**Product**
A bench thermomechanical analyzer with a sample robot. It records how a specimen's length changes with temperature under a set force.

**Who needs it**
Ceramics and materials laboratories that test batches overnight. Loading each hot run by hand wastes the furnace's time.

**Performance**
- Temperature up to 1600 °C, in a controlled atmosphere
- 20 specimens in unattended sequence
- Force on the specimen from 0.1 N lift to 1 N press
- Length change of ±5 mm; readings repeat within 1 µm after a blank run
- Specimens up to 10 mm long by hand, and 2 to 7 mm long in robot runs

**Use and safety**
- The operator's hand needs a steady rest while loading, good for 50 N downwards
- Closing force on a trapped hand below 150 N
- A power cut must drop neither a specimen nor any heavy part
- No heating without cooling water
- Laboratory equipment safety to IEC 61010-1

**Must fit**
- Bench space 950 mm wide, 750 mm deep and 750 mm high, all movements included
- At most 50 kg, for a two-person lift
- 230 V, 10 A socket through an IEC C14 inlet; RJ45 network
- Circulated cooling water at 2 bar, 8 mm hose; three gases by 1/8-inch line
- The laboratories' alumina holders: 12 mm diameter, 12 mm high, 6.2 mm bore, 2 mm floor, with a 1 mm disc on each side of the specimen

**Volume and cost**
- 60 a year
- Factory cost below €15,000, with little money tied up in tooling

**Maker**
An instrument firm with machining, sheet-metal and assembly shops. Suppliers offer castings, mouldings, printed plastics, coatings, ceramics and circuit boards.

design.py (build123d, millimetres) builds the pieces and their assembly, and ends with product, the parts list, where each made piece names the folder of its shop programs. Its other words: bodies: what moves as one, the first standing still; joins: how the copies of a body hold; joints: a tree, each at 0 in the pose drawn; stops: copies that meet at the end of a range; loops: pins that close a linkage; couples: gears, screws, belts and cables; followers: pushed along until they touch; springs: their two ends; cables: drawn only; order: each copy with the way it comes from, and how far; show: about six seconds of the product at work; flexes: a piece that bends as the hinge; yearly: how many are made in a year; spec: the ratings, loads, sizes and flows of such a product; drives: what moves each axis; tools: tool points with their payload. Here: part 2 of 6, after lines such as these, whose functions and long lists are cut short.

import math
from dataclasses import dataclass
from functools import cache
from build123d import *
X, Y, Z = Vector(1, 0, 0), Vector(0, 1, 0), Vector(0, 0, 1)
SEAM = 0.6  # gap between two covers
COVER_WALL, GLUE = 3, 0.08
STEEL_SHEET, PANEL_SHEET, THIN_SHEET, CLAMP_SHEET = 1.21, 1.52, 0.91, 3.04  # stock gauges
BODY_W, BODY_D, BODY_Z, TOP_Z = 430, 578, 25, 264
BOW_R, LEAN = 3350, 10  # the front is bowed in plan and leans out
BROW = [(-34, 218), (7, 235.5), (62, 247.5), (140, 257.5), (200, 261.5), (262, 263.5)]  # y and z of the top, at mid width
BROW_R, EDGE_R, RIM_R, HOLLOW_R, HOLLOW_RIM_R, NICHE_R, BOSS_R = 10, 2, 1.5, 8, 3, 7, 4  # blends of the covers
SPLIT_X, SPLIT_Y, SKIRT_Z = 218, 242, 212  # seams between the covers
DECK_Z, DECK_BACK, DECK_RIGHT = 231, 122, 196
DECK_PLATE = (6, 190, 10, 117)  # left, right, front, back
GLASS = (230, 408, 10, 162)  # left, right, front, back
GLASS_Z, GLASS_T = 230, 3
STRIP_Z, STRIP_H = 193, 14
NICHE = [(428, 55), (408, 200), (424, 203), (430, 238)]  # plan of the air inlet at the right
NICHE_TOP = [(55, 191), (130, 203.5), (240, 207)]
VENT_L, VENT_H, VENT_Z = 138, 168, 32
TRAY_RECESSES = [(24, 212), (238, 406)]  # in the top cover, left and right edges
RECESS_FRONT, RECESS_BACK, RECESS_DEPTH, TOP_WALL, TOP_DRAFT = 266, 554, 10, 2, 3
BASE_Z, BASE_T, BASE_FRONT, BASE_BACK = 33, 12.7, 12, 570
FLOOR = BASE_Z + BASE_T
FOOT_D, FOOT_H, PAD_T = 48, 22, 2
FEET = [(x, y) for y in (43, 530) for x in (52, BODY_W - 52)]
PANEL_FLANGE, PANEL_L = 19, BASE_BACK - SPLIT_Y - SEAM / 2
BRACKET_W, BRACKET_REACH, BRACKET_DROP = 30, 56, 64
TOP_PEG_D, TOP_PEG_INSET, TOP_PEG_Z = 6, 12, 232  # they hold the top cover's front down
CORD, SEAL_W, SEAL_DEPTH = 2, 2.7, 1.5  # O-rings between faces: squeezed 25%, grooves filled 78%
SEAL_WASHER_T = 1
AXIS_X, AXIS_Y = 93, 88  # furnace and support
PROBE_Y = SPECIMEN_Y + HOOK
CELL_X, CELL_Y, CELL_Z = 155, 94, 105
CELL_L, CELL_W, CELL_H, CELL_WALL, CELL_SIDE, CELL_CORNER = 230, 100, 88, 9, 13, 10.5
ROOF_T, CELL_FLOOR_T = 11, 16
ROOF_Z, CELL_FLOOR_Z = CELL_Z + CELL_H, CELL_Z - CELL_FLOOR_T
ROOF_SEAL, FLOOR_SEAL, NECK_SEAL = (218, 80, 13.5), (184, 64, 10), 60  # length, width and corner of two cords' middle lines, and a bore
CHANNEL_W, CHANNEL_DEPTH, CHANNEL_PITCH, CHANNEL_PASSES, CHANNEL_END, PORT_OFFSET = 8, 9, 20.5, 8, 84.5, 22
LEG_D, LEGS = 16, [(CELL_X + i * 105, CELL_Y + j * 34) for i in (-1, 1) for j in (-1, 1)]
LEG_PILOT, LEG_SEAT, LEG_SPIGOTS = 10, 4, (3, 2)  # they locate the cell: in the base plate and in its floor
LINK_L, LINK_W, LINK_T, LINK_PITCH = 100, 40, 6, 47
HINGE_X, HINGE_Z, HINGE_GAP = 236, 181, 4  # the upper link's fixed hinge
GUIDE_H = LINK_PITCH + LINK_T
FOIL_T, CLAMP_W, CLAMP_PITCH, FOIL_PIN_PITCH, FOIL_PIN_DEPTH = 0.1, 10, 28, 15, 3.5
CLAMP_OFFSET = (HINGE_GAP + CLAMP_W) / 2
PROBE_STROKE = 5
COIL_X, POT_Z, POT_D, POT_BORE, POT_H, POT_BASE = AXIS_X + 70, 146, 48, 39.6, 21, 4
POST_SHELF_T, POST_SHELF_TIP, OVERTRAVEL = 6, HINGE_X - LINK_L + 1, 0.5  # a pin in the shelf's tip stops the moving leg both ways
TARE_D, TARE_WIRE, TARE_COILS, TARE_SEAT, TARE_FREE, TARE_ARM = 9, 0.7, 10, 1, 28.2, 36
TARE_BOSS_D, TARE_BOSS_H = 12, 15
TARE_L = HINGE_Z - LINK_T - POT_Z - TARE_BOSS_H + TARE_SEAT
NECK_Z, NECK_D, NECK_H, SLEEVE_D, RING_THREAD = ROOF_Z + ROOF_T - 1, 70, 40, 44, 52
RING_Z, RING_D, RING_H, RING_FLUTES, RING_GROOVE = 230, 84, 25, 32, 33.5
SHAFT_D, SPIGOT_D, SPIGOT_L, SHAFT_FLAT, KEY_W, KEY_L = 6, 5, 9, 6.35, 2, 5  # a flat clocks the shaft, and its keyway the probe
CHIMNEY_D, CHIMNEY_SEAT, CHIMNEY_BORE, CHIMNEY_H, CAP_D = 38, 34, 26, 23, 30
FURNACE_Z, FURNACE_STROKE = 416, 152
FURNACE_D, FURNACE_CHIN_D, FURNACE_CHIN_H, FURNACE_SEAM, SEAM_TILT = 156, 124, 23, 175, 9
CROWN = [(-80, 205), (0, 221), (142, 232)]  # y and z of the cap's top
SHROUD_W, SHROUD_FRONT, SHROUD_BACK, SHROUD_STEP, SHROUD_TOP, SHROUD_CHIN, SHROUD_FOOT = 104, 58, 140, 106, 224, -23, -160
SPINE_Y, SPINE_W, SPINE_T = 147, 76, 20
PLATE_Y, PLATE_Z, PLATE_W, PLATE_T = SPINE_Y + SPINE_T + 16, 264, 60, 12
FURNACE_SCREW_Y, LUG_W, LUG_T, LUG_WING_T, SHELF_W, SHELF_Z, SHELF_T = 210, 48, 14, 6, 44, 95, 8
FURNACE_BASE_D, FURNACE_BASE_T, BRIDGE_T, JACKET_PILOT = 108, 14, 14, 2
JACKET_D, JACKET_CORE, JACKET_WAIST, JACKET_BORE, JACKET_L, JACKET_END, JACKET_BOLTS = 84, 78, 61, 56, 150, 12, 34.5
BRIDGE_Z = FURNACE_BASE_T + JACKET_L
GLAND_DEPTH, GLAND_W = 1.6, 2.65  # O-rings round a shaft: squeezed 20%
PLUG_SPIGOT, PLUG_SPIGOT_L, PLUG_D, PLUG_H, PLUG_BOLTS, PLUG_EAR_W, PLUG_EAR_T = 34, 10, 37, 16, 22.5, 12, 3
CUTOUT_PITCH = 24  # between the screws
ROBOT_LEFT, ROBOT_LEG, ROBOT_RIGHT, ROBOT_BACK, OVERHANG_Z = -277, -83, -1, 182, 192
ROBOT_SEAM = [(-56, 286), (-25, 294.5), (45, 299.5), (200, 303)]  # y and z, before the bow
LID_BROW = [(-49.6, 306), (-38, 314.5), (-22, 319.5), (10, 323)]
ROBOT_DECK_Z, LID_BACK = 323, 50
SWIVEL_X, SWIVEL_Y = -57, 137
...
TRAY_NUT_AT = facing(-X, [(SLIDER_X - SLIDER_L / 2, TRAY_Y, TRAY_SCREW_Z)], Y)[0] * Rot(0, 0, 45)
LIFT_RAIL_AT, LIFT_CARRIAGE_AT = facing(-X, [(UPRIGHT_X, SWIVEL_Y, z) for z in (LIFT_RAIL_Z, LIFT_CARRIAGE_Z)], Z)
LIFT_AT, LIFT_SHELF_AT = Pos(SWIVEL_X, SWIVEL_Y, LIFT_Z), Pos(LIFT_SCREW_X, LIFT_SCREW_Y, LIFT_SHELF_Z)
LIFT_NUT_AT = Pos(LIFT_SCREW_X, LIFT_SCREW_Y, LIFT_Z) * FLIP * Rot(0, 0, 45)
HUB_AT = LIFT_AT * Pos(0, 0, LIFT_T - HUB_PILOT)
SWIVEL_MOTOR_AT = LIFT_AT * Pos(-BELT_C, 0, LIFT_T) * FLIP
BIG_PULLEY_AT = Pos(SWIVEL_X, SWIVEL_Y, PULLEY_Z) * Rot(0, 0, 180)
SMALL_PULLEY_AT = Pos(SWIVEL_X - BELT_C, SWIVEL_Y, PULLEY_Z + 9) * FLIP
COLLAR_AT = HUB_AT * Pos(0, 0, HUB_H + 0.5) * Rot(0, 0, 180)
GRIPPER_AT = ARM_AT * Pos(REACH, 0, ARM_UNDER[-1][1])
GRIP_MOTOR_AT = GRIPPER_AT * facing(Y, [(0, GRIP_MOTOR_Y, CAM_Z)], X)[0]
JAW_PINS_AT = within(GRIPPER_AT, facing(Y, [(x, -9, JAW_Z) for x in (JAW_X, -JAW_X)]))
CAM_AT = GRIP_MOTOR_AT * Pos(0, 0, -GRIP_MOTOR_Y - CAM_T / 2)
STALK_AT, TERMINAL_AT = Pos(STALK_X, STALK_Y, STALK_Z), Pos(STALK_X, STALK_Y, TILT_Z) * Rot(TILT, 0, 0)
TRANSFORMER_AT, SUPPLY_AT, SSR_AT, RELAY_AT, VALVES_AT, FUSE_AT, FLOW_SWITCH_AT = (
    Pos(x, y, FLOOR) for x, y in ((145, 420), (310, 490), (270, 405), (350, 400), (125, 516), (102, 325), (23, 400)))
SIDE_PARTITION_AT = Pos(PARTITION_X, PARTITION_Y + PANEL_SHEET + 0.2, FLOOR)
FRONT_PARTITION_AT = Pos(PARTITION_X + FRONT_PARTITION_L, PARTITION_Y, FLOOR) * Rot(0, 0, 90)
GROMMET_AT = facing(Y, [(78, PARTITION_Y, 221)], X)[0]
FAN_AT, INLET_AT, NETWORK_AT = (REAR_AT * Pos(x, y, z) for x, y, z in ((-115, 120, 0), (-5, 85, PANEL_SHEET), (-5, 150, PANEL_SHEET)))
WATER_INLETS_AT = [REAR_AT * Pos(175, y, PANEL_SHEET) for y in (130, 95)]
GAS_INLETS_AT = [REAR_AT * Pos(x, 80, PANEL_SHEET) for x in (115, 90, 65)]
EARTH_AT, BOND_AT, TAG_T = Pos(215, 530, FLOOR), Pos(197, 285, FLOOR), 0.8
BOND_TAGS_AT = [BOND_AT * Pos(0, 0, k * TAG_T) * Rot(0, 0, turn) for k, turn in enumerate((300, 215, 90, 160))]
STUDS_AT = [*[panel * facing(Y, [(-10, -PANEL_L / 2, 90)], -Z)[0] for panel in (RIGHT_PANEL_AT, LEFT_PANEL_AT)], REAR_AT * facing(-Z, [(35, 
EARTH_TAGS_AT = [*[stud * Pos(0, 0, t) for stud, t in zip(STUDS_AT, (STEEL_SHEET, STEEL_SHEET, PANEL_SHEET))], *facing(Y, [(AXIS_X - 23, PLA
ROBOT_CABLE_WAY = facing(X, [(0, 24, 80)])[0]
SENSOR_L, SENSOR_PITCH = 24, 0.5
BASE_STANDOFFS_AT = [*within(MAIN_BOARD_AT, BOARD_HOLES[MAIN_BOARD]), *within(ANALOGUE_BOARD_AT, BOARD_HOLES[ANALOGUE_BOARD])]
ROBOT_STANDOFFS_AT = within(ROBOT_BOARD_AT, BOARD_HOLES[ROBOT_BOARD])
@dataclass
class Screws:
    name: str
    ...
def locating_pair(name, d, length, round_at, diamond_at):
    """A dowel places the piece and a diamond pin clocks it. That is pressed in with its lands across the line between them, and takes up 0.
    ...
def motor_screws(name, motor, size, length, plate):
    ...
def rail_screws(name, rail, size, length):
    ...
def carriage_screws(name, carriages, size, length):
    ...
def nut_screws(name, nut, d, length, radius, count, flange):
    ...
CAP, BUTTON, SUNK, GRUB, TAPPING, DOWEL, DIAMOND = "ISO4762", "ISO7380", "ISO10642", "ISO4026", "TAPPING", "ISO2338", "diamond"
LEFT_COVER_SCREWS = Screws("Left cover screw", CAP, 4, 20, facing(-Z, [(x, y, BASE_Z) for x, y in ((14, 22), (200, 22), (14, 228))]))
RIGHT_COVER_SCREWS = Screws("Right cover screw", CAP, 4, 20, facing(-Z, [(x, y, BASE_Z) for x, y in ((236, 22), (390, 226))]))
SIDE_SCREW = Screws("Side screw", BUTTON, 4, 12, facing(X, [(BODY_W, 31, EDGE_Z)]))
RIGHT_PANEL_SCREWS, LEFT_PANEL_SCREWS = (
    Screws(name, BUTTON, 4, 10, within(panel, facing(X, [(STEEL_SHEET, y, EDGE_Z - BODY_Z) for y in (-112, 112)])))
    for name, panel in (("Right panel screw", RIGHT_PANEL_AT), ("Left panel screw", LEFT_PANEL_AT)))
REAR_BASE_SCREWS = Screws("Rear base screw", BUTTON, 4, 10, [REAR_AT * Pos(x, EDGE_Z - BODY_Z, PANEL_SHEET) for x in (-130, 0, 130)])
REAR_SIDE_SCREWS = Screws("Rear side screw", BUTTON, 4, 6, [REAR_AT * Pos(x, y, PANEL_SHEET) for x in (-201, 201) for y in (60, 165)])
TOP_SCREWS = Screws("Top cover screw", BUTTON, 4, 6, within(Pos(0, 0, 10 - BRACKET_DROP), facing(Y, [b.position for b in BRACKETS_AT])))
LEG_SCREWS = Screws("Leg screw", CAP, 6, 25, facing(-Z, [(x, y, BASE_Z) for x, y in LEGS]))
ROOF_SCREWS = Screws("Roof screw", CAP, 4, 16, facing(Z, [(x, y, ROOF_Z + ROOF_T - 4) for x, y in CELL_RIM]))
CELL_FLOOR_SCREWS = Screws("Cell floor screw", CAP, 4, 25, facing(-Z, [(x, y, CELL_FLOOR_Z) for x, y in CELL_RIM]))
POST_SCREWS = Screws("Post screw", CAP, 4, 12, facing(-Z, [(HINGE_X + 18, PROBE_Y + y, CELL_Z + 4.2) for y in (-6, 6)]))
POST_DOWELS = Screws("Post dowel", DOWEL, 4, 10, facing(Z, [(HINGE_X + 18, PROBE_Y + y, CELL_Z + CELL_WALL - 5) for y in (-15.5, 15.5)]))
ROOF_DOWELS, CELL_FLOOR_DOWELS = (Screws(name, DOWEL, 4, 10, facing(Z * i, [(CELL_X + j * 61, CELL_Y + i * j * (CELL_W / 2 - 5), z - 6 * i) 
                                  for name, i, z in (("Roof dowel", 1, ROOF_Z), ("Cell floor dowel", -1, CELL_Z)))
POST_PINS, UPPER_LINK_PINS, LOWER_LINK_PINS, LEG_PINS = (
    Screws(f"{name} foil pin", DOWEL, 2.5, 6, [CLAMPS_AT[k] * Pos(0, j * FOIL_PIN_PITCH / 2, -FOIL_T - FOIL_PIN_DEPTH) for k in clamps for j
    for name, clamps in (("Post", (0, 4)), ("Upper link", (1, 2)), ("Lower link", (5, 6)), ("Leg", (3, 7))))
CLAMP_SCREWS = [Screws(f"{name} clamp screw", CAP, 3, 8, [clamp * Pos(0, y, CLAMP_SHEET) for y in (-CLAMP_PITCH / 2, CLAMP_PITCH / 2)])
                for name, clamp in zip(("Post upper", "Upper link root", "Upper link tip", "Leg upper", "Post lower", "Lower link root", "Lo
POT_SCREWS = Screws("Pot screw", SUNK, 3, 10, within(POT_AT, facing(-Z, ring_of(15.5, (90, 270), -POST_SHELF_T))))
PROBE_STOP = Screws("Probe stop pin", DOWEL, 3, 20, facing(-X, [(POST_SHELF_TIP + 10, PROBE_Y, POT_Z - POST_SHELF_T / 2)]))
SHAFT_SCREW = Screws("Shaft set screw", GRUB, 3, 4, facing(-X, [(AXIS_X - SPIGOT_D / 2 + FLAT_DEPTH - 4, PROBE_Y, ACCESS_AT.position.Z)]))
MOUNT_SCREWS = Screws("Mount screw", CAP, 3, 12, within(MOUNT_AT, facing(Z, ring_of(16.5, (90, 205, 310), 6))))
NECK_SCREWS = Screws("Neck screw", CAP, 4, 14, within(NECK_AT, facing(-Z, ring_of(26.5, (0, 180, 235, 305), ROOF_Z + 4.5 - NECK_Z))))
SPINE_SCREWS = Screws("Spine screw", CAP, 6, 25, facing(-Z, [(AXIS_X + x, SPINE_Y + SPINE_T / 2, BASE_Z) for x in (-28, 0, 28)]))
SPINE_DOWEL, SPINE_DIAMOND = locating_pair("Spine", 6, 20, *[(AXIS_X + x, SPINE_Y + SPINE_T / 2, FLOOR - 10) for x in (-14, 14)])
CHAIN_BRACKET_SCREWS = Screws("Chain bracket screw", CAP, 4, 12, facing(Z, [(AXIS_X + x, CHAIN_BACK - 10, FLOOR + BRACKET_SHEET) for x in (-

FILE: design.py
BRIDGE_DOWELS = Screws("Bridge dowel", DOWEL, 4, 16, facing(Z, [(AXIS_X + x, PLATE_Y + PLATE_T / 2, FURNACE_Z + BRIDGE_Z - 8) for x in (-10.5, 10.5)]))
BLOCK_SCREWS = Screws("Terminal block screw", CAP, 3, 12, [place * Pos(0, 0, 6) for place in BLOCKS_AT])
JACKET_TOP_SCREWS = Screws("Jacket top screw", CAP, 4, 14, within(BRIDGE_AT, facing(Z, ring_of(JACKET_BOLTS, (90, 210, 330), BRIDGE_T - 4.5))))
JACKET_BASE_SCREWS = Screws("Jacket base screw", CAP, 4, 16, within(FURNACE_AT, facing(-Z, ring_of(JACKET_BOLTS, (30, 150, 270), 4.5))))
PLUG_SCREWS = Screws("Plug screw", CAP, 3, 10, [PLUG_AT * Pos(0, j * PLUG_BOLTS, PLUG_EAR_T) for j in (-1, 1)])
FURNACE_COVER_SCREWS = Screws("Furnace cover screw", SUNK, 3, 10, within(FURNACE_AT, facing(-Z, ring_of(49, (30, 150, 270), -COVER_WALL))))
CUTOUT_SCREWS = Screws("Cut-out screw", CAP, 3, 6, [CUTOUT_AT * Pos(i * CUTOUT_PITCH / 2, 0, 0.7) for i in (-1, 1)])
SHROUD_SCREWS = Screws("Shroud screw", BUTTON, 4, 8, facing(Y, [(AXIS_X + i * x, AXIS_Y + SHROUD_BACK, z) for i in (-1, 1)
                                                              for x, z in ((9, PLATE_Z + LUG_T / 2), (22, FURNACE_Z + BRIDGE_Z + BRIDGE_T / 2))]))
RIGHT_CAP_SCREW, LEFT_CAP_SCREW = (Screws(name, TAPPING, 2.9, 9.5, within(FURNACE_AT, facing(X * i, [(i * SHROUD_W / 2, 68, SHROUD_TOP - 4.5)])))
                                   for name, i in (("Right cap screw", 1), ("Left cap screw", -1)))
FOOT_PLATE_SCREWS = Screws("Foot plate screw", CAP, 5, 25, facing(Z, [(x, UPRIGHT_Y + y, UPRIGHT_Z) for x in (14, 28) for y in (-54, 54)]))
FOOT_PLATE_DOWEL, FOOT_PLATE_DIAMOND = locating_pair("Foot plate", 6, 16, *[(21, UPRIGHT_Y + y, FLOOR - 8) for y in (-34, 34)])
UPRIGHT_SCREWS = Screws("Upright screw", CAP, 4, 25, facing(-Z, [(UPRIGHT_X + UPRIGHT_T / 2, UPRIGHT_Y + y, FLOOR) for y in (-42, 0, 42)]))
UPRIGHT_DOWEL, UPRIGHT_DIAMOND = locating_pair("Upright", 4, 14, *[(UPRIGHT_X + UPRIGHT_T / 2, UPRIGHT_Y + y, UPRIGHT_Z - 7) for y in (21, -21)])
CHEEK_SCREWS = Screws("Cheek screw", SUNK, 4, 20, facing(X, [(UPRIGHT_X + UPRIGHT_T, y, z) for y in CHEEK_YS for z in (90, 155, 230, 290)]))
TOE_SCREWS = Screws("Toe screw", CAP, 4, 25, facing(-Z, [(UPRIGHT_X - x, y, FLOOR) for y in CHEEK_YS for x in (20, CHEEK_TOE - 7)]))
HOUSING_SCREWS = Screws("Housing screw", SUNK, 3, 10, facing(X, [(ROBOT_RIGHT, UPRIGHT_Y + y, z) for y in (-60, 60) for z in (110, 215)]))
BEAM_SCREWS = Screws("Beam screw", SUNK, 4, 16, facing(X, [(UPRIGHT_X + UPRIGHT_T, BEAM_Y + BEAM_T / 2, BEAM_Z + z) for z in (6, 21, 39)]))
END_PLATE_SCREWS = Screws("End plate screw", CAP, 4, 14, facing(-X, [(UPRIGHT_X - BEAM_L - END_PLATE_T, BEAM_Y + BEAM_T / 2, BEAM_Z + z) for z in (22, 39)]))
TRAY_RAIL_SCREWS = rail_screws("Tray rail screw", TRAY_RAIL_AT, 12, BEAM_L - 2)
TRAY_CARRIAGE_SCREWS = carriage_screws("Tray carriage screw", [TRAY_CARRIAGE_AT], 12, 8)
TRAY_MOTOR_SCREWS = motor_screws("Tray motor screw", TRAY_MOTOR_AT, 17, 6, 2.5)
TRAY_NUT_SCREWS = nut_screws("Tray nut screw", TRAY_NUT_AT, 3, 10, 8, 4, 3.5)
TABLE_SCREWS = Screws("Table screw", CAP, 3, 14, facing(Z, [(SLIDER_X + x, TRAY_Y, ROWS[1][1] - 4) for x in (-8, 0)]))
TABLE_DOWELS = Screws("Table dowel", DOWEL, 3, 12, facing(Z, [(SLIDER_X + (i * TABLE_DOWEL_PITCH - SLIDER_HEAD) / 2, TRAY_Y, TABLE_Z - 6) for i in (-1, 1)]))
LIFT_RAIL_SCREWS = rail_screws("Lift rail screw", LIFT_RAIL_AT, 12, LIFT_RAIL_L)
LIFT_CARRIAGE_SCREWS = carriage_screws("Lift carriage screw", [LIFT_CARRIAGE_AT], 12, 10)
LIFT_STOPS = Screws("Lift stop pin", DOWEL, 4, 16, facing(-X, [(UPRIGHT_X + UPRIGHT_T - 1, SWIVEL_Y + 10, LIFT_CARRIAGE_Z + end + i * (RAILS[12][4] / 2 + 2))
                                                             for end, i in zip(LIFT_RANGE, (-1, 1))]))
LIFT_SHELF_SCREWS = Screws("Lift shelf screw", SUNK, 3, 14, facing(X, [(UPRIGHT_X + UPRIGHT_T, LIFT_SCREW_Y + y, LIFT_SHELF_Z + LIFT_SHELF_T / 2) for y in (-6, 6)]))
LIFT_MOTOR_SCREWS = motor_screws("Lift motor screw", LIFT_SHELF_AT, 11, 8, LIFT_SHELF_T)
LIFT_NUT_SCREWS = nut_screws("Lift nut screw", LIFT_NUT_AT, 2.5, 8, 6.5, 2, 3)
HUB_SCREWS = Screws("Hub screw", CAP, 3, 10, within(HUB_AT, facing(Z, ring_of(15, (45, 135, 225, 315), HUB_PILOT + 4))))
SWIVEL_MOTOR_SCREWS = motor_screws("Swivel motor screw", SWIVEL_MOTOR_AT, 14, 8, LIFT_T - 3.3)
PULLEY_SCREW = Screws("Pulley set screw", GRUB, 4, 6, within(BIG_PULLEY_AT, facing(X, [(SPINDLE_D / 2 + 5.5, 0, -3.5)])))
PINION_SCREW = Screws("Pinion set screw", GRUB, 3, 4, within(SMALL_PULLEY_AT, facing(X, [(6, 0, -3.5)])))
COLLAR_SCREW = Screws("Collar set screw", GRUB, 4, 4, within(COLLAR_AT, facing(X, [(SPINDLE_D / 2 - FLAT_DEPTH + 4, 0, 4)])))
ARM_SCREW = Screws("Arm set screw", GRUB, 4, 8, facing(-X, [(SWIVEL_X - SPINDLE_D / 2 - 7.5, SWIVEL_Y, ARM_Z + 6)]))
GRIPPER_SCREWS = Screws("Gripper screw", CAP, 3, 12, within(GRIPPER_AT, facing(Z, [(i * GRIPPER_PITCH / 2, -8, 6.5) for i in (-1, 1)])))
GRIP_MOTOR_SCREWS = Screws("Gripper motor screw", CAP, 1.6, 3, [GRIP_MOTOR_AT * Pos(x, 0, 1.5) for x in (-4.5, 4.5)])
GRIP_COVER_SCREWS = Screws("Gripper cover screw", CAP, 2, 10, within(GRIPPER_AT, facing(Y, [(x, GRIPPER_FACE, CAM_Z + 3) for x in (-16, 16)])))
JAW_PINS = Screws("Jaw pin", DOWEL, 3, 12, JAW_PINS_AT)
CAM_PIN = Screws("Cam stop pin", DOWEL, 1.5, 5, [CAM_AT * Pos(0, CAM_PIN_R, 0)])
DECK_SCREWS = Screws("Deck screw", TAPPING, 2.9, 9.5, facing(Y, [(x, ROBOT_BACK, 294) for x in (-250, -150, -75)]))
LID_SCREWS = Screws("Lid screw", TAPPING, 2.9, 9.5, facing(-Z, [(x, LID_BACK - 12, 308) for x in (-235, -60)]))
LID_SIDE_SCREW = Screws("Lid side screw", TAPPING, 2.9, 9.5, facing(-X, [(ROBOT_LEFT, 14, 287)]))
HATCH_SCREWS = Screws("Hatch screw", TAPPING, 2.9, 9.5, [facing(way, [(x, y, z)])[0] for y in (HATCH[1] + HATCH_RIM / 2, HATCH[2] - HATCH_RIM / 2) for way, x, z in (
    (-X, ROBOT_LEG - STEEL_SHEET, HATCH[3] + HATCH_RIM / 2), (-Z, HATCH[0] + HATCH_RIM / 2, OVERHANG_Z - STEEL_SHEET))])
PILLAR_SCREW = Screws("Pillar screw", CAP, 8, 25, facing(-Z, [(POST_X, POST_Y, BASE_Z)]))
ROD_STOP = Screws("Rod stop screw", CAP, 5, 8, facing(Y, [(POST_X, POST_Y + ROD_D / 2, ROD_STOP_Z)]))
TILT_SCREW = Screws("Tilt screw", CAP, 4, 20, facing(X, [(STALK_X + FORK_W / 2, STALK_Y, TILT_Z)]))
TILT_STOP = Screws("Tilt stop pin", DOWEL, 3, 14, facing(X, [(STALK_X - 7, STALK_Y, TILT_Z - TILT_PIN)]))
TERMINAL_SCREWS = Screws("Terminal screw", TAPPING, 2.9, 9.5, within(TERMINAL_AT, facing(-Z, [(x, TERMINAL_Y + y, TERMINAL_BACK + 3) for x in (-84, 84) for y in (-53, 53)])))
TRANSFORMER_SCREW = Screws("Transformer bolt", CAP, 8, 80, [TRANSFORMER_AT * Pos(0, 0, TRANSFORMER_H)])
SUPPLY_SCREWS = Screws("Supply screw", CAP, 3, 16, within(SUPPLY_AT * Pos(0, 0, -BASE_T) * FLIP, corners(105, 77)))
SSR_SCREWS = Screws("Solid-state relay screw", CAP, 4, 12, [SSR_AT * Pos(x, 0, 4) for x in (-23.8, 23.8)])
RELAY_SCREWS = Screws("Safety relay screw", CAP, 4, 12, [RELAY_AT * Pos(x, 0, 2) for x in (-30, 30)])
VALVE_SCREWS = Screws("Valve block screw", CAP, 4, 25, [VALVES_AT * Pos(x, 0, 18) for x in (-42, 42)])
FUSE_SCREWS = Screws("Fuse holder screw", CAP, 4, 12, [FUSE_AT * Pos(x, 0, 3) for x in (-30, 30)])
FLOW_SWITCH_SCREWS = Screws("Flow switch screw", CAP, 3, 10, [FLOW_SWITCH_AT * Pos(x, 0, 3) for x in (-12, 12)])
SIDE_PARTITION_SCREWS, FRONT_PARTITION_SCREWS = (
    Screws(f"{name} partition screw", CAP, 4, 12, [place * Pos(-10, y, PANEL_SHEET) for y in (20, length - 20)])
    for name, place, length in (("Side", SIDE_PARTITION_AT, SIDE_PARTITION_L), ("Front", FRONT_PARTITION_AT, FRONT_PARTITION_L)))
EARTH_SCREW = Screws("Earth screw", CAP, 4, 12, [EARTH_AT * Pos(0, 0, TAG_T)])
BOND_SCREW = Screws("Bonding screw", CAP, 4, 12, [BOND_TAGS_AT[-1] * Pos(0, 0, TAG_T)])
FURNACE_EARTH_SCREW = Screws("Furnace earth screw", CAP, 4, 12, [EARTH_TAGS_AT[-1] * Pos(0, 0, TAG_T)])
BOARD_SCREWS = Screws("Board screw", CAP, 3, 6, [p * Pos(0, 0, BOARD_T) for p in BASE_STANDOFFS_AT])
ROBOT_BOARD_SCREWS = Screws("Robot board screw", CAP, 3, 6, [p * Pos(0, 0, BOARD_T) for p in ROBOT_STANDOFFS_AT])
FAN_SCREWS = Screws("Fan screw", BUTTON, 4, 35, within(FAN_AT, corners(FAN_PITCH, FAN_PITCH, PANEL_SHEET)))
INLET_SCREWS = Screws("Inlet screw", CAP, 3, 10, [INLET_AT * Pos(x, 0, 3) for x in (-20, 20)])
INSERTS_AT = [p * Pos(0, 0, -BASE_T) for p in LEFT_COVER_SCREWS.places + RIGHT_COVER_SCREWS.places]
CLINCH_NUTS_AT = [p * Pos(0, 0, -PANEL_SHEET - STEEL_SHEET) * FLIP for p in REAR_SIDE_SCREWS.places + TOP_SCREWS.places]

# ---- Features that many pieces share
UP, DOWN, CUT = (Align.CENTER, Align.CENTER, Align.MIN), (Align.CENTER, Align.CENTER, Align.MAX), Mode.SUBTRACT
HERE = Location()


def block(x0, x1, y0, y1, z0, z1, mode=Mode.ADD):
    with Locations((x0, y0, z0)):
        return Box(x1 - x0, y1 - y0, z1 - z0, align=(Align.MIN,) * 3, mode=mode)


def disc(d, z0, z1, *places, mode=Mode.ADD):
    with Locations(*(places or [(0, 0)])), Locations((0, 0, z0)):
        Cylinder(d / 2, z1 - z0, align=UP, mode=mode)


def outline(plane, points):
    """A polygon; a point's third number rounds that corner."""
    with BuildSketch(plane) as sketch:
        Polygon(*[p[:2] for p in points], align=None)
        for p in points:
            if len(p) > 2:
                fillet(sketch.vertices().sort_by_distance((*p[:2], 0))[0], p[2])
    return sketch.sketch


def prism(plane, points, start, end, mode=Mode.ADD):
    return extrude(outline(plane.offset(start), points), end - start, dir=plane.z_dir, mode=mode)


def rectangle(x0, x1, y0, y1, radius):
    return [(x0, y0, radius), (x1, y0, radius), (x1, y1, radius), (x0, y1, radius)]


def turned(*points, mode=Mode.ADD):
    """Revolves an outline of (diameter, z) about z; a point's third number chamfers that corner."""
    plain = [Vector(p[0] / 2, p[1]) for p in points]
    edge = []
    for k, p in enumerate(points):
        near = (plain[k - 1], plain[(k + 1) % len(plain)])
        edge += [plain[k] + (q - plain[k]).normalized() * p[2] for q in near] if len(p) > 2 else [plain[k]]
    revolve(outline(Plane.XZ, [(v.X, v.Y) for v in edge]), Axis.Z, mode=mode)


def groove(root, z, width):
    turned((root, z - width / 2), (200, z - width / 2), (200, z + width / 2), (root, z + width / 2), mode=CUT)


def seal_groove(bore, place, depth=SEAL_DEPTH):
    """For an O-ring of this bore, sunk along -z."""
    with BuildSketch(place) as ring:
        Circle(bore / 2 + SEAL_W - 0.2)
        Circle(bore / 2 - 0.2, mode=CUT)
    extrude(ring.sketch, depth, dir=-place.z_axis.direction, mode=CUT)


def gland(shaft, z):
    """A groove in a bore, for an O-ring round this shaft."""
    disc(shaft + 2 * GLAND_DEPTH, z - GLAND_W / 2, z + GLAND_W / 2, mode=CUT)


def seal_track(length, width, corner, z):
    """For an O-ring that is laid as a rectangle."""
    with BuildSketch(Plane.XY.offset(z)) as track:
        for grown, mode in ((SEAL_W, Mode.ADD), (-SEAL_W, CUT)):
            RectangleRounded(length + grown, width + grown, corner + grown / 2, mode=mode)
    extrude(track.sketch, SEAL_DEPTH, dir=-Z, mode=CUT)


def local(places, origin):
    return within(origin.inverse(), places.places if isinstance(places, Screws) else places)


def seat(d, depth, *places, lead=0.5):
    """A bore with a lead-in, sunk along -z."""
    disc(d, -depth, 0, *places, mode=CUT)
    with Locations(*places):
        Cone(d / 2, d / 2 + lead, lead, align=DOWN, mode=CUT)


def tapped(d, depth, *places, pitch=None, through=False):
    """A thread sunk along -z; a blind one has its core hole three pitches deeper."""
    pitch = pitch or PITCHES[d]
    disc(d, -depth, 0, *places, mode=CUT)
    if not through:
        disc(round(d - pitch, 1), -depth - 3 * pitch, -depth, *places, mode=CUT)


def threads_for(origin, *sets, through=0):
    for screws in sets:
        if screws.standard == TAPPING:
            disc(round(0.8 * screws.d, 1), -screws.length - 1, 0, *local(screws, origin), mode=CUT)
        else:
            tapped(screws.d, screws.length + (through or 2 * PITCHES[screws.d]), *local(screws, origin), through=bool(through))


def sensor_threads(origin, *sensors):
    disc(5, -SENSOR_L, 1, *local(sensors, origin), mode=CUT)  # M5 x 0.5


def holes_for(origin, *sets, sunk=0):
    """Clearance holes; sunk is how far a counterbore runs above the head's seat."""
    for screws in sets:
        places, head, hole = local(screws, origin), HEADS[screws.standard][screws.d][0], CLEARANCE[screws.d]
        disc(hole, -screws.length, 0, *places, mode=CUT)
        if screws.standard == SUNK:
            with Locations(*places):
                Cone(hole / 2, head / 2 + sunk, (head - hole) / 2 + sunk, align=DOWN, mode=CUT)
        elif sunk:
            disc(round(head + (0.4 if head < 4 else 0.8), 1), 0, sunk, *places, mode=CUT)


def reamed_for(origin, *sets, slip=False, past=2):
    """Dowel holes, 0.02 tight or 0.03 free."""
    for pins in sets:
        disc(pins.d + (0.03 if slip else -0.02), -past, pins.length + past, *local(pins, origin), mode=CUT)


def flutes(diameter, count, width, depth, z0, z1):
    disc(width, z0, z1, *ring_of((diameter + width) / 2 - depth, [k * 360 / count for k in range(count)]), mode=CUT)


def bent(points, thickness, radius):
    """The section of a sheet whose inner face runs through the points, turning left by 90 degrees at each."""
    plain = [Vector(p) for p in points]
    ways = [(b - a).normalized() for a, b in zip(plain, plain[1:])]
    out = [Vector(w.Y, -w.X) * thickness for w in ways]
    outer = [plain[0] + out[0], *(p + a + b for p, a, b in zip(plain[1:], out, out[1:])), plain[-1] + out[-1]]
    side = lambda row, r: [(v.X, v.Y, r) if 0 < k < len(row) - 1 else (v.X, v.Y) for k, v in enumerate(row)]
    return side(outer, radius + thickness) + side(plain, radius)[::-1]


def front_y(z):
    return -(z - BODY_Z) * math.tan(math.radians(LEAN))


def bowed(section):
    """Sweeps a side view, drawn at mid width, along the bow of the front."""
    axis = Axis((BODY_W / 2, BOW_R, 0), Z)
    return Solid.revolve(section.faces()[0].rotate(axis, -10), 15, axis)


MIDDLE = Plane.YZ.offset(BODY_W / 2)


@cache
def body_skin(inset=0):
    """The outside of both front covers, or the room that lies inset within it."""
    brow = [(y + inset * 0.2, z - inset * 1.03) for y, z in BROW]
    brow[0] = (front_y(brow[0][1]) + inset, brow[0][1] + inset * 0.2)
    with BuildSketch(MIDDLE) as section:
        with BuildLine():
            Spline(*brow)
            Polyline(brow[-1], (brow[-1][0], 0), (front_y(0) + inset, 0), brow[0])
        make_face()
        fillet(section.vertices().sort_by_distance((*brow[0], 0))[0], BROW_R - inset)
    return bowed(section.sketch)


@cache
def robot_skin(inset=0):
    """The outside of the robot's housing, lid and deck, or the room that lies inset within it."""
    brow = [(y + inset * k, z - inset * m) for (y, z), k, m in zip(LID_BROW, (1, 0.5, 0.2, 0), (0.5, 0.9, 1, 1))]
    with BuildSketch(MIDDLE) as section:
        with BuildLine():
            Spline(*brow, tangents=[(1, 1.1), (1, 0)])
            Polyline(brow[-1], (200, brow[-1][1]), (200, 0), (front_y(0) + inset, 0), brow[0])
        make_face()
        fillet(section.vertices().sort_by_distance((*brow[0], 0))[0], BROW_R - inset)
    with BuildPart() as skin:
        add(bowed(section.sketch))
        block(ROBOT_LEFT + inset, ROBOT_RIGHT - inset, -100, ROBOT_BACK - inset, BODY_Z - inset, 400, mode=Mode.INTERSECT)
        block(ROBOT_LEFT - 1, ROBOT_LEG + inset, -100, 200, 0, OVERHANG_Z + inset, mode=CUT)
    return skin.part


@cache
def below_robot_seam():
    with BuildSketch(MIDDLE) as section:
        with BuildLine():
            Polyline(ROBOT_SEAM[-1], (ROBOT_SEAM[-1][0], 0), (ROBOT_SEAM[0][0], 0), ROBOT_SEAM[0])
            Spline(*ROBOT_SEAM, tangents=[(1, 0.35), (1, 0)])
        make_face()
    return bowed(section.sketch)


def under_crown(drop):
    with BuildSketch(Plane.YZ) as section:
        with BuildLine():
            crown = [(y, z - drop) for y, z in CROWN]
            ThreePointArc(*crown)
            Polyline(crown[2], (crown[2][0], 0), (crown[0][0], 0), crown[0])
        make_face()
    return extrude(section.sketch, FURNACE_D, both=True, mode=Mode.PRIVATE)

# ---- Chassis and covers; these are printed or formed, and painted
def make_base_plate():
    left, right, niche = COVER_WALL, BODY_W - COVER_WALL, NICHE[1][0] - 8
    with BuildPart() as plate:
        prism(Plane.XY, [(left, BASE_FRONT, 3), (right, BASE_FRONT, 3), (right, 44, 3), (niche, 44, 7), (niche, SPLIT_Y + 4, 7), (right, SPLIT_Y + 4, 3),
                         (right, BASE_BACK, 3), (left, BASE_BACK, 3)], 0, BASE_T)
        holes_for(BASE_AT, LEFT_COVER_SCREWS, RIGHT_COVER_SCREWS, LEG_SCREWS, SPINE_SCREWS, PILLAR_SCREW, SUPPLY_SCREWS)
        threads_for(BASE_AT, FOOT_PLATE_SCREWS, TRANSFORMER_SCREW, SSR_SCREWS, RELAY_SCREWS, VALVE_SCREWS, EARTH_SCREW, BOND_SCREW, through=BASE_T)
        threads_for(BASE_AT, FUSE_SCREWS, FLOW_SWITCH_SCREWS, SIDE_PARTITION_SCREWS, FRONT_PARTITION_SCREWS, CHAIN_BRACKET_SCREWS, through=BASE_T)
        disc(DRAIN_D, 0, BASE_T, *DRAINS, mode=CUT)
        for free, legs in ((0, LEGS[::3]), (0.5, LEGS[1:3])):  # two opposite legs locate the cell
            disc(LEG_PILOT + free, BASE_T - LEG_SEAT, BASE_T, *legs, mode=CUT)
            with Locations(*[(x, y, BASE_T - LEG_SEAT) for x, y in legs]):
                Cone(0, (LEG_PILOT + free) / 2, 0.3 * (LEG_PILOT + free), align=DOWN, mode=CUT)  # the drill's point
        threads_for(BASE_AT, SIDE_SCREW, RIGHT_PANEL_SCREWS, LEFT_PANEL_SCREWS, REAR_BASE_SCREWS)
        reamed_for(BASE_AT, SPINE_DOWEL, SPINE_DIAMOND, FOOT_PLATE_DOWEL, FOOT_PLATE_DIAMOND, past=BASE_T)
        tapped(8, BASE_T, *[(x, y, BASE_T) for x, y in FEET], through=True)
        tapped(3, STANDOFF_L + BASE_T, *local(BASE_STANDOFFS_AT, BASE_AT), through=True)
    return plate.part


def make_foot():
    neck = BASE_Z - PAD_T
    with BuildPart() as foot:
        turned((0, 0), (FOOT_D, 0, 1), (FOOT_D, FOOT_H, 1), (16, FOOT_H), (16, neck, 0.5), (8, neck), (8, neck + 12, 0.8), (0, neck + 12))
        groove(6.2, neck + 1, 2)
    return foot.part


def deck_hollow(grown):
    """The hollow in the left cover that the ring stands in."""
    floor = DECK_Z - grown
    with BuildPart() as hollow:
        prism(Plane.YZ, [(-80, floor), (DECK_BACK + grown, floor, HOLLOW_R + grown), (DECK_BACK + grown + 30, floor + 70), (-80, floor + 70)], -5, SPLIT_X)
        prism(Plane.XZ, [(-5, floor), (DECK_RIGHT + grown, floor, HOLLOW_R - 1 + grown), (DECK_RIGHT + grown + 24, floor + 70), (-5, floor + 70)], -200, 100, mode=Mode.INTERSECT)
        disc(RING_D + 12 + 2 * grown, floor, floor + 70, (AXIS_X, AXIS_Y))
    return hollow.part


def cover_bosses(screws, reach):
    """Bosses that stand on the base plate, each tied to the nearest wall."""
    for place, (dx, dy) in zip(screws.places, reach):
        x, y, _ = place.position
        block(x - 7 + min(dx, 0), x + 7 + max(dx, 0), y - 7 + min(dy, 0), y + 7 + max(dy, 0), FLOOR, FLOOR + 14, mode=CUT)


def top_peg(place, wall):
    """On a boss at the cover's back edge, tied to the side wall at this x."""
    x, y, z = place.position
    block(min(x - 4, wall), max(x + 4, wall), y - 10, y, z - 4, z + 4)
    disc(TOP_PEG_D, 0, 6, place)
    with Locations(place * Pos(0, 0, 6)):
        Cone(TOP_PEG_D / 2, TOP_PEG_D / 2 - 1, 1.5, align=UP)


def side_edges(cover, side):
    """The front and top edges of its left (0) or right (-1) side."""
    return cover.faces().filter_by(Plane.YZ).sort_by(Axis.X)[side].edges().filter_by(lambda e: e.center().Z > BODY_Z + 1 and e.center().Y < SPLIT_Y - 1)


DECK_COLLARS = [((AXIS_X, AXIS_Y), RING_D + 3), ((COIL_X, PROBE_Y), CAP_D + 2)]  # centre and bore


def make_left_cover():
    """Its slot is open at the back: it lifts over the ring and comes off to the front, with the furnace in place."""
    right, back, slot = SPLIT_X - SEAM / 2, SPLIT_Y - SEAM / 2, SHROUD_W / 2 + 2
    with BuildPart() as room:
        add(body_skin(COVER_WALL))
        block(COVER_WALL, right - COVER_WALL, -80, back + 1, 0, 300, mode=Mode.INTERSECT)
        add(deck_hollow(COVER_WALL), mode=CUT)
        block(right - 10, right + 1, 8, back + 1, 0, SKIRT_Z)
        cover_bosses(LEFT_COVER_SCREWS, [(-10, -30), (15, -30), (-10, 0)])
    with BuildPart() as cover:
        add(body_skin())
        block(0, right, -80, back, BODY_Z, 300, mode=Mode.INTERSECT)
        add(deck_hollow(0), mode=CUT)
        fillet(cover.edges(Select.NEW).filter_by(GeomType.BSPLINE).filter_by(lambda e: e.center().X > 1), HOLLOW_RIM_R)
        fillet(side_edges(cover.part, 0), EDGE_R)
        add(room.part, mode=CUT)
        prism(Plane.XY, rectangle(*DECK_PLATE, 3), DECK_Z - THIN_SHEET, DECK_Z + 1, mode=CUT)
        for centre, bore in DECK_COLLARS:
            with Locations((*centre, DECK_Z - 1)):
                Cone(bore / 2 + 3, bore / 2 + 1.2, 3, align=UP)
            disc(bore, DECK_Z - 10, 300, centre, mode=CUT)
        block(AXIS_X - slot, AXIS_X + slot, SPINE_Y - 3, back, DECK_Z, 300, mode=CUT)
        disc(KNOB_D + 2, POST_Z, 300, (POST_X, POST_Y), mode=CUT)
        disc(PILLAR_D + 1.5, 240, 300, (POST_X, POST_Y), mode=CUT)
        top_peg(TOP_PEGS_AT[0], COVER_WALL / 2)
        block(-1, 10, FOOT_PLATE[2] - 2, FOOT_PLATE[3] + 2, 0, UPRIGHT_Z + 1, mode=CUT)  # for the robot's foot plate
        disc(14, -5, 5, ROBOT_CABLE_WAY, mode=CUT)  # for the robot's cable
        disc(5, -9, 0, *INSERTS_AT[:3], mode=CUT)
    return cover.part


def make_deck_plate():
    left, right, front, back = DECK_PLATE
    with BuildPart() as plate:
        prism(Plane.XY, rectangle(left + 0.3, right - 0.3, front + 0.3, back - 0.3, 3), 0, THIN_SHEET)
        for centre, bore in DECK_COLLARS:
            disc(bore + 6, 0, THIN_SHEET, centre, mode=CUT)
    return plate.part


def niche(grown):
    """The hollow of the air inlet in the right cover."""
    (x0, y0), (x1, y1), (x2, y2), (x3, y3) = NICHE
    with BuildPart() as hollow:
        with BuildSketch(Plane.YZ.offset(380)):
            with BuildLine():
                top = [(y - grown * (y < 100) + grown * (y > 200), z + grown) for y, z in NICHE_TOP]
                ThreePointArc(*top)
                Polyline(top[2], (top[2][0], 0), (top[0][0], 0), top[0])
            make_face()
        extrude(amount=60, dir=X)
        prism(Plane.XY, [(440, y0 - grown), (x0 - grown, y0 - grown), (x1 - 1.2 * grown, y1 + grown * 0.8), (x2 - grown * 0.9, y2 + grown, NICHE_R - grown), (x3 - grown, y3 + grown * 0.5),
                         (440, y3 + grown * 0.5)], 0, 300, mode=Mode.INTERSECT)
    return hollow.part


def make_right_cover():
    left, back = SPLIT_X + SEAM / 2, SPLIT_Y - SEAM / 2
    x0, x1, y0, y1 = GLASS
    with BuildPart() as room:
        add(body_skin(COVER_WALL))
        block(left + COVER_WALL, BODY_W - COVER_WALL, -80, back + 1, 0, 300, mode=Mode.INTERSECT)
        block(left - 1, left + 10, 8, back + 1, 0, SKIRT_Z)
        block(x0 - COVER_WALL, x1 + COVER_WALL, y0 - COVER_WALL, y1 + COVER_WALL, GLASS_Z - COVER_WALL, 300, mode=CUT)
        add(niche(COVER_WALL), mode=CUT)
        cover_bosses(RIGHT_COVER_SCREWS, [(-15, -30), (35, -17)])
        disc(26, STALK_Z - STALK_GRIP, 300, (STALK_X, STALK_Y), mode=CUT)
        block(left, BODY_W, STALK_Y - RIB_T / 2, STALK_Y + RIB_T / 2, STALK_Z - STALK_GRIP + 1, 300, mode=CUT)
        block(STALK_X - RIB_T / 2, STALK_X + RIB_T / 2, y1, STALK_Y, STALK_Z - STALK_GRIP + 1, 300, mode=CUT)
    with BuildPart() as cover:
        add(body_skin())
        block(left, BODY_W, -80, back, BODY_Z, 300, mode=Mode.INTERSECT)
        fillet(side_edges(cover.part, -1), EDGE_R)
        add(niche(0), mode=CUT)
        prism(Plane.XY, [(x0, y0, 4), (x1, y0, 4), (x1, y1), (x0, y1)], GLASS_Z, 300, mode=CUT)
        fillet(cover.edges(Select.NEW).filter_by(lambda e: e.center().Y < y1 - 1), RIM_R)
        with Locations((STALK_X, STALK_Y, STALK_Z)):
            Cone(14, 10.5, 14, align=DOWN)
        fillet(cover.edges(Select.NEW), BOSS_R)
        fillet(cover.edges().sort_by(Axis.Z)[-1], RIM_R)
        add(room.part, mode=CUT)
        disc(12.3, STALK_Z - STALK_GRIP, 300, (STALK_X, STALK_Y), mode=CUT)
        top_peg(TOP_PEGS_AT[1], BODY_W - COVER_WALL + 0.5)
        with Locations(VENT_AT * Pos(0, VENT_H / 2 - 5, 0)):
            Box(VENT_L - 14, VENT_H - 26, 10, mode=CUT)
        add(make_name_strip(0.3), mode=CUT)
        for width, low, high in ((STOP_D + 0.3, -5, 5), (25, 0, 5), (26, -8, -STOP_WALL)):  # the stop button's hole, its seat and its nut's
            disc(width, low, high, STOP_AT, mode=CUT)
        holes_for(HERE, SIDE_SCREW)
        disc(5, -9, 0, *INSERTS_AT[3:], mode=CUT)
    return cover.part


def make_vent():
    slot_l, slot_w, pitch = 26, 2.5, 6
    with BuildPart() as vent:
        prism(Plane.XY, [(-VENT_L / 2, 0, 2), (VENT_L / 2, 0, 2), (VENT_L / 2, VENT_H + 5, 2), (0, VENT_H, 150), (-VENT_L / 2, VENT_H - 10, 2)], 0, THIN_SHEET)
        with BuildSketch():
            with Locations((0, VENT_H / 2 - 5)), GridLocations(slot_l + 4, pitch, 4, 22):
                SlotOverall(slot_l, slot_w)
        extrude(amount=THIN_SHEET, mode=CUT)
    return vent.part


def make_glass():
    x0, x1, y0, y1 = GLASS
    with BuildPart() as glass:
        prism(Plane.XY, rectangle(0.6, x1 - x0 - 0.6, 0.6, y1 - y0 - 1.4, 4), 0, GLASS_T)
    return glass.part


def make_warning_plate():
    with BuildPart() as plate:
        prism(Plane.XY, rectangle(0.5, GLASS[1] - GLASS[0] - 0.5, 0, 28, 1), 0, 1)
    return plate.part


def make_name_strip(grown=0):
    """It stands 1 proud of its recess in the right cover."""
    low, high, sunk = STRIP_Z - grown, STRIP_Z + STRIP_H + grown, 1.6 + GLUE * bool(grown)
    with BuildPart(mode=Mode.PRIVATE) as strip:
        add(bowed(outline(MIDDLE, [(front_y(low) + sunk, low), (front_y(high) + sunk, high), (front_y(high) - 1, high), (front_y(low) - 1, low)])))
        block(SPLIT_X + SEAM - 3 * grown, BODY_W + 3 * grown, -80, 0, 0, 300, mode=Mode.INTERSECT)
    return strip.part


def top_form(inset):
    """The top cover's outside, or with an inset the tool that it is formed over."""
    height, depth, lean = TOP_Z - SKIRT_Z - inset, BODY_D - SPLIT_Y - SEAM / 2, math.tan(math.radians(TOP_DRAFT))
    with BuildPart() as form:
        for z in (-10 if inset else 0, height):
            with BuildSketch(Plane.XY.offset(z)):
                RectangleRounded(BODY_W - 2 * (inset + z * lean), depth - 2 * (inset + z * lean), 8 - inset - z * lean)
        loft(ruled=True)
        for left, right in TRAY_RECESSES:
            for z in (height - RECESS_DEPTH, height):
                narrow = (height - z) * 0.8 - inset * 0.5
                with BuildSketch(Plane.XY.offset(z)), Locations(((left + right - BODY_W) / 2, (RECESS_FRONT + RECESS_BACK) / 2 - TOP_AT.position.Y)):
                    RectangleRounded(right - left - 2 * narrow, RECESS_BACK - RECESS_FRONT - 2 * narrow, 14 - narrow)
            loft(ruled=True, mode=CUT)
        levels = form.edges().filter_by(Plane.XY).group_by(Axis.Z)
        fillet(levels[-1], 4.5 - inset)
        fillet(form.edges().filter_by(lambda e: abs(e.bounding_box().max.Z - height + RECESS_DEPTH) < 0.01 and e.bounding_box().size.Z < 0.01), 3 + inset)
    return form.part


def make_top_cover():
    with BuildPart() as cover:
        add(top_form(0))
        add(top_form(TOP_WALL), mode=CUT)
        disc(TOP_PEG_D + 1.2, 0, 8, *local(TOP_PEGS_AT, TOP_AT), mode=CUT)
    return cover.part


def make_cover_bracket():
    with BuildPart() as bracket:
        prism(Plane.YZ, bent(BRACKET_SECTION, STEEL_SHEET, STEEL_SHEET), -BRACKET_W / 2, BRACKET_W / 2)
        holes_for(BRACKETS_AT[0], TOP_SCREWS)
    return bracket.part


def make_side_panel():
    t, half, height, clear = STEEL_SHEET, PANEL_L / 2 - STEEL_SHEET, SKIRT_Z - BODY_Z - 0.06, FLOOR + 1 - BODY_Z
    with BuildPart() as panel:
        prism(Plane.XY, bent(PANEL_SECTION, t, t), clear, height)
        block(0, t, 2 * t - half, half - 2 * t, 0, clear)
        holes_for(RIGHT_PANEL_AT, RIGHT_PANEL_SCREWS)
        for place in local(REAR_SIDE_SCREWS, RIGHT_PANEL_AT)[:2]:
            disc(5.4, -PANEL_L - 5, 0, place, mode=CUT)
        disc(3.95, 0, t, *local(STUDS_AT[:1], RIGHT_PANEL_AT), mode=CUT)  # clinch stud M4
    return panel.part


def make_rear_panel():
    half = BODY_W / 2 - COVER_WALL + STEEL_SHEET
    with BuildPart() as panel:
        prism(Plane.XY, rectangle(-half, half, 0, SKIRT_Z - BODY_Z, 2), 0, PANEL_SHEET)
        holes_for(REAR_AT, REAR_BASE_SCREWS, REAR_SIDE_SCREWS, FAN_SCREWS, INLET_SCREWS)
        disc(5.4, -5, 0, *local(TOP_SCREWS, REAR_AT), mode=CUT)  # clinch nuts M4
        disc(3.95, 0, PANEL_SHEET, *local(STUDS_AT[2:], REAR_AT), mode=CUT)  # clinch stud M4
        disc(10.3, -5, 5, *local(WATER_INLETS_AT + GAS_INLETS_AT, REAR_AT), mode=CUT)
        disc(20.3, -5, 5, *local([NETWORK_AT], REAR_AT), mode=CUT)
        fan, inlet = (place.position for place in local([FAN_AT, INLET_AT], REAR_AT))
        with BuildSketch():
            with Locations((inlet.X, inlet.Y)):
                RectangleRounded(27.5, 47.5, 1.5)  # IEC 60320 C14 with switch and fuse
            for y in range(-30, 31, 6):
                with Locations((fan.X, fan.Y + y)):
                    SlotOverall(round(2 * math.sqrt(37**2 - y**2)), 4)
        extrude(amount=PANEL_SHEET, mode=CUT)
    return panel.part


def make_side_partition():
    with BuildPart() as partition:
        prism(Plane.XZ, bent(PARTITION_SECTION, PANEL_SHEET, PANEL_SHEET), -SIDE_PARTITION_L, 0)
        holes_for(SIDE_PARTITION_AT, SIDE_PARTITION_SCREWS)
    return partition.part


def make_front_partition():
    with BuildPart() as partition:
        prism(Plane.XZ, bent(PARTITION_SECTION, PANEL_SHEET, PANEL_SHEET), -FRONT_PARTITION_L, 0)
        holes_for(FRONT_PARTITION_AT, FRONT_PARTITION_SCREWS)
        disc(GROMMET_HOLE, 0, PANEL_SHEET, *local([GROMMET_AT], FRONT_PARTITION_AT), mode=CUT)
    return partition.part


# ---- Measuring cell
def cell_outline():
    return rectangle(-CELL_L / 2, CELL_L / 2, -CELL_W / 2, CELL_W / 2, 4)


def cell_inside():
    return rectangle(CELL_WALL - CELL_L / 2, CELL_L / 2 - CELL_WALL, CELL_SIDE - CELL_W / 2, CELL_W / 2 - CELL_SIDE, CELL_CORNER)


def make_cell_housing():
    with BuildPart() as housing:
        prism(Plane.XY, cell_outline(), 0, CELL_H)
        prism(Plane.XY, cell_inside(), CELL_WALL, CELL_H, mode=CUT)
        seal_track(*ROOF_SEAL, CELL_H)
        threads_for(CELL_AT, ROOF_SCREWS, CELL_FLOOR_SCREWS)
        holes_for(CELL_AT, POST_SCREWS)
        disc(7.8, -SEAL_WASHER_T, 5, *local(POST_SCREWS, CELL_AT), mode=CUT)
        reamed_for(CELL_AT, POST_DOWELS, past=5)
        reamed_for(CELL_AT, ROOF_DOWELS, CELL_FLOOR_DOWELS)
        tapped(5, CELL_WALL, *local([ACCESS_AT], CELL_AT), through=True)
        tapped(12, CELL_SIDE, *local([GLAND_AT], CELL_AT), pitch=1.5, through=True)
        tapped(5, CELL_SIDE, *local([GAS_PORT_AT], CELL_AT), through=True)
    return housing.part


def make_cell_floor():
    """Water winds through eight cross passes and comes back along the rear edge."""
    first, front, back = -CHANNEL_PITCH * (CHANNEL_PASSES - 1) / 2, -PORT_OFFSET, PORT_OFFSET - 14
    way = [(-CHANNEL_END, front)]
    for k in range(CHANNEL_PASSES):
        way += [(first + k * CHANNEL_PITCH, y) for y in ((front, back) if k % 2 == 0 else (back, front))]
    way += [(CHANNEL_END, front), (CHANNEL_END, PORT_OFFSET), (-CHANNEL_END, PORT_OFFSET)]
    legs = facing(-Z, [(x - CELL_X, y - CELL_Y, 0) for x, y in LEGS])
    with BuildPart() as floor:
        prism(Plane.XY, cell_outline(), 0, CELL_FLOOR_T)
        with BuildSketch(Plane.XY.offset(CELL_FLOOR_T)):
            for a, b in zip(way, way[1:]):
                SlotCenterPoint(((a[0] + b[0]) / 2, (a[1] + b[1]) / 2), b, CHANNEL_W)
        extrude(amount=-CHANNEL_DEPTH, mode=CUT)
        seal_track(*FLOOR_SEAL, CELL_FLOOR_T)
        holes_for(CELL_FLOOR_AT, CELL_FLOOR_SCREWS)
        reamed_for(CELL_FLOOR_AT, CELL_FLOOR_DOWELS, slip=True, past=CELL_FLOOR_T)
        disc(LEG_PILOT, -LEG_SPIGOTS[1] - 0.5, 0, *legs, mode=CUT)
        tapped(6, CELL_FLOOR_T, *legs, through=True)
        tapped(G18, CELL_FLOOR_T, *local(CELL_PORTS, CELL_FLOOR_AT), pitch=G18_PITCH, through=True)
    return floor.part


def make_cell_leg():
    height, pilot = CELL_FLOOR_Z - FLOOR, LEG_PILOT - 0.05
    low, high = -LEG_SPIGOTS[0], height + LEG_SPIGOTS[1]
    with BuildPart() as leg:
        turned((0, low), (pilot, low, 0.5), (pilot, 0), (LEG_D, 0, 0.5), (LEG_D, height, 0.5), (pilot, height), (pilot, high, 0.4), (6, high), (6, high + 8.5, 0.7), (0, high + 8.5))
        groove(4.6, high + 0.75, 1.5)
        tapped(6, 15 - low, Pos(0, 0, low) * FLIP)
    return leg.part


def make_cell_roof():
    with BuildPart() as roof:
        prism(Plane.XY, cell_outline(), 0, ROOF_T)
        disc(NECK_D + 0.1, 0, 1, *local([NECK_AT], ROOF_AT), mode=CUT)
        seal_groove(NECK_SEAL, local([NECK_AT], ROOF_AT)[0])
        seat(CHIMNEY_SEAT, ROOF_T, *local([CHIMNEY_AT], ROOF_AT))
        disc(24, 0, ROOF_T, *local([MOUNT_AT], ROOF_AT), mode=CUT)
        reamed_for(ROOF_AT, ROOF_DOWELS, slip=True, past=ROOF_T)
        disc(4.1, 0, ROOF_T, *local([KEY_AT], ROOF_AT), mode=CUT)
        holes_for(ROOF_AT, ROOF_SCREWS, MOUNT_SCREWS, NECK_SCREWS, sunk=6)
    return roof.part


def make_guide_post():
    """Carries both links; its shelf reaches between them and holds the magnet, the tare spring and the stop pin."""
    face, step, foot = HINGE_GAP / 2, HINGE_GAP / 2 + CLAMP_W + 1, CELL_Z + CELL_WALL - HINGE_Z
    shelf, under, tip = POT_Z - HINGE_Z, POT_Z - HINGE_Z - POST_SHELF_T, POST_SHELF_TIP - HINGE_X
    with BuildPart() as post:
        prism(Plane.XZ, [(face, 0), (step + 10, 0), (step + 10, foot), (step, foot), (step, -GUIDE_H), (face, -GUIDE_H), (face, under), (tip, under),
                         (tip, shelf), (face, shelf)], -LINK_W / 2, LINK_W / 2)
        threads_for(GUIDE_AT, CLAMP_SCREWS[0], CLAMP_SCREWS[4], POST_SCREWS)
        reamed_for(GUIDE_AT, POST_DOWELS, slip=True)
        reamed_for(GUIDE_AT, POST_PINS, PROBE_STOP)
        holes_for(GUIDE_AT, POT_SCREWS)
        disc(TARE_BOSS_D, -TARE_BOSS_H, 0, *local([TARE_AT], GUIDE_AT))
        disc(TARE_D - 2 * TARE_WIRE - 0.3, 0, TARE_SEAT, *local([TARE_AT], GUIDE_AT))
    return post.part


def make_link():
    end = HINGE_GAP / 2
    with BuildPart() as link:
        block(end - LINK_L, -end, -LINK_W / 2, LINK_W / 2, -LINK_T, 0)
        for near in (6.5, -15.5):
            prism(Plane.XY, rectangle(16 - LINK_L, -16, near, near + 9, 3.5), -LINK_T, 0, mode=CUT)
        disc(TARE_D + 0.3, TARE_L - TARE_SEAT, TARE_L, *local([TARE_AT], GUIDE_AT), mode=CUT)
        threads_for(GUIDE_AT, CLAMP_SCREWS[1], CLAMP_SCREWS[2], through=LINK_T)
        reamed_for(GUIDE_AT, UPPER_LINK_PINS, past=LINK_T)
        tapped(4, LINK_T, (COIL_X - HINGE_X, 0, 0), through=True)
    return link.part


def make_moving_leg():
    """Its lower window meets the stop pin just past each end of the stroke, so that no push on the probe is levered into the foils."""
    face, reach = -HINGE_GAP / 2, AXIS_X + LINK_L - HINGE_X
    window, stop = PROBE_STOP.d + 2 * (PROBE_STROKE + OVERTRAVEL), POT_Z - POST_SHELF_T / 2 - HINGE_Z
    with BuildPart() as leg:
        block(face - CLAMP_W, face, -LINK_W / 2, LINK_W / 2, -GUIDE_H, 0)
        prism(Plane.XY, [(face, 6), (reach - 6, 6, 3), (reach - 6, -6, 3), (face, -6)], -SPIGOT_L, 0)
        fillet(leg.edges().filter_by(Axis.Z).filter_by(lambda e: abs(e.center().X - face + CLAMP_W) < 0.01 and abs(e.center().Y) < 7), 6.5)
        disc(window, -20, 0, *facing(X, [(face, 0, z) for z in (stop, stop + window + 4)]), mode=CUT)
        threads_for(MOVING_LEG_AT, CLAMP_SCREWS[3], CLAMP_SCREWS[7])
        reamed_for(MOVING_LEG_AT, LEG_PINS)
        seat(SPIGOT_D + 0.03, SPIGOT_L, (reach, 0, 0), lead=0.3)
        threads_for(MOVING_LEG_AT, SHAFT_SCREW, through=1)
    return leg.part


def make_foil():
    """Two leaves, side by side, bend across the gap between the clamps. Four pins set its place, and so each link's length."""
    with BuildPart() as foil:
        Box(HINGE_GAP + 2 * CLAMP_W, LINK_W, FOIL_T, align=UP)
        Box(HINGE_GAP + 2, LINK_W - 16, FOIL_T, align=UP, mode=CUT)
        disc(3.2, 0, FOIL_T, *corners(2 * CLAMP_OFFSET, CLAMP_PITCH), mode=CUT)
        disc(POST_PINS.d + 0.02, 0, FOIL_T, *corners(2 * CLAMP_OFFSET, FOIL_PIN_PITCH), mode=CUT)
    return foil.part
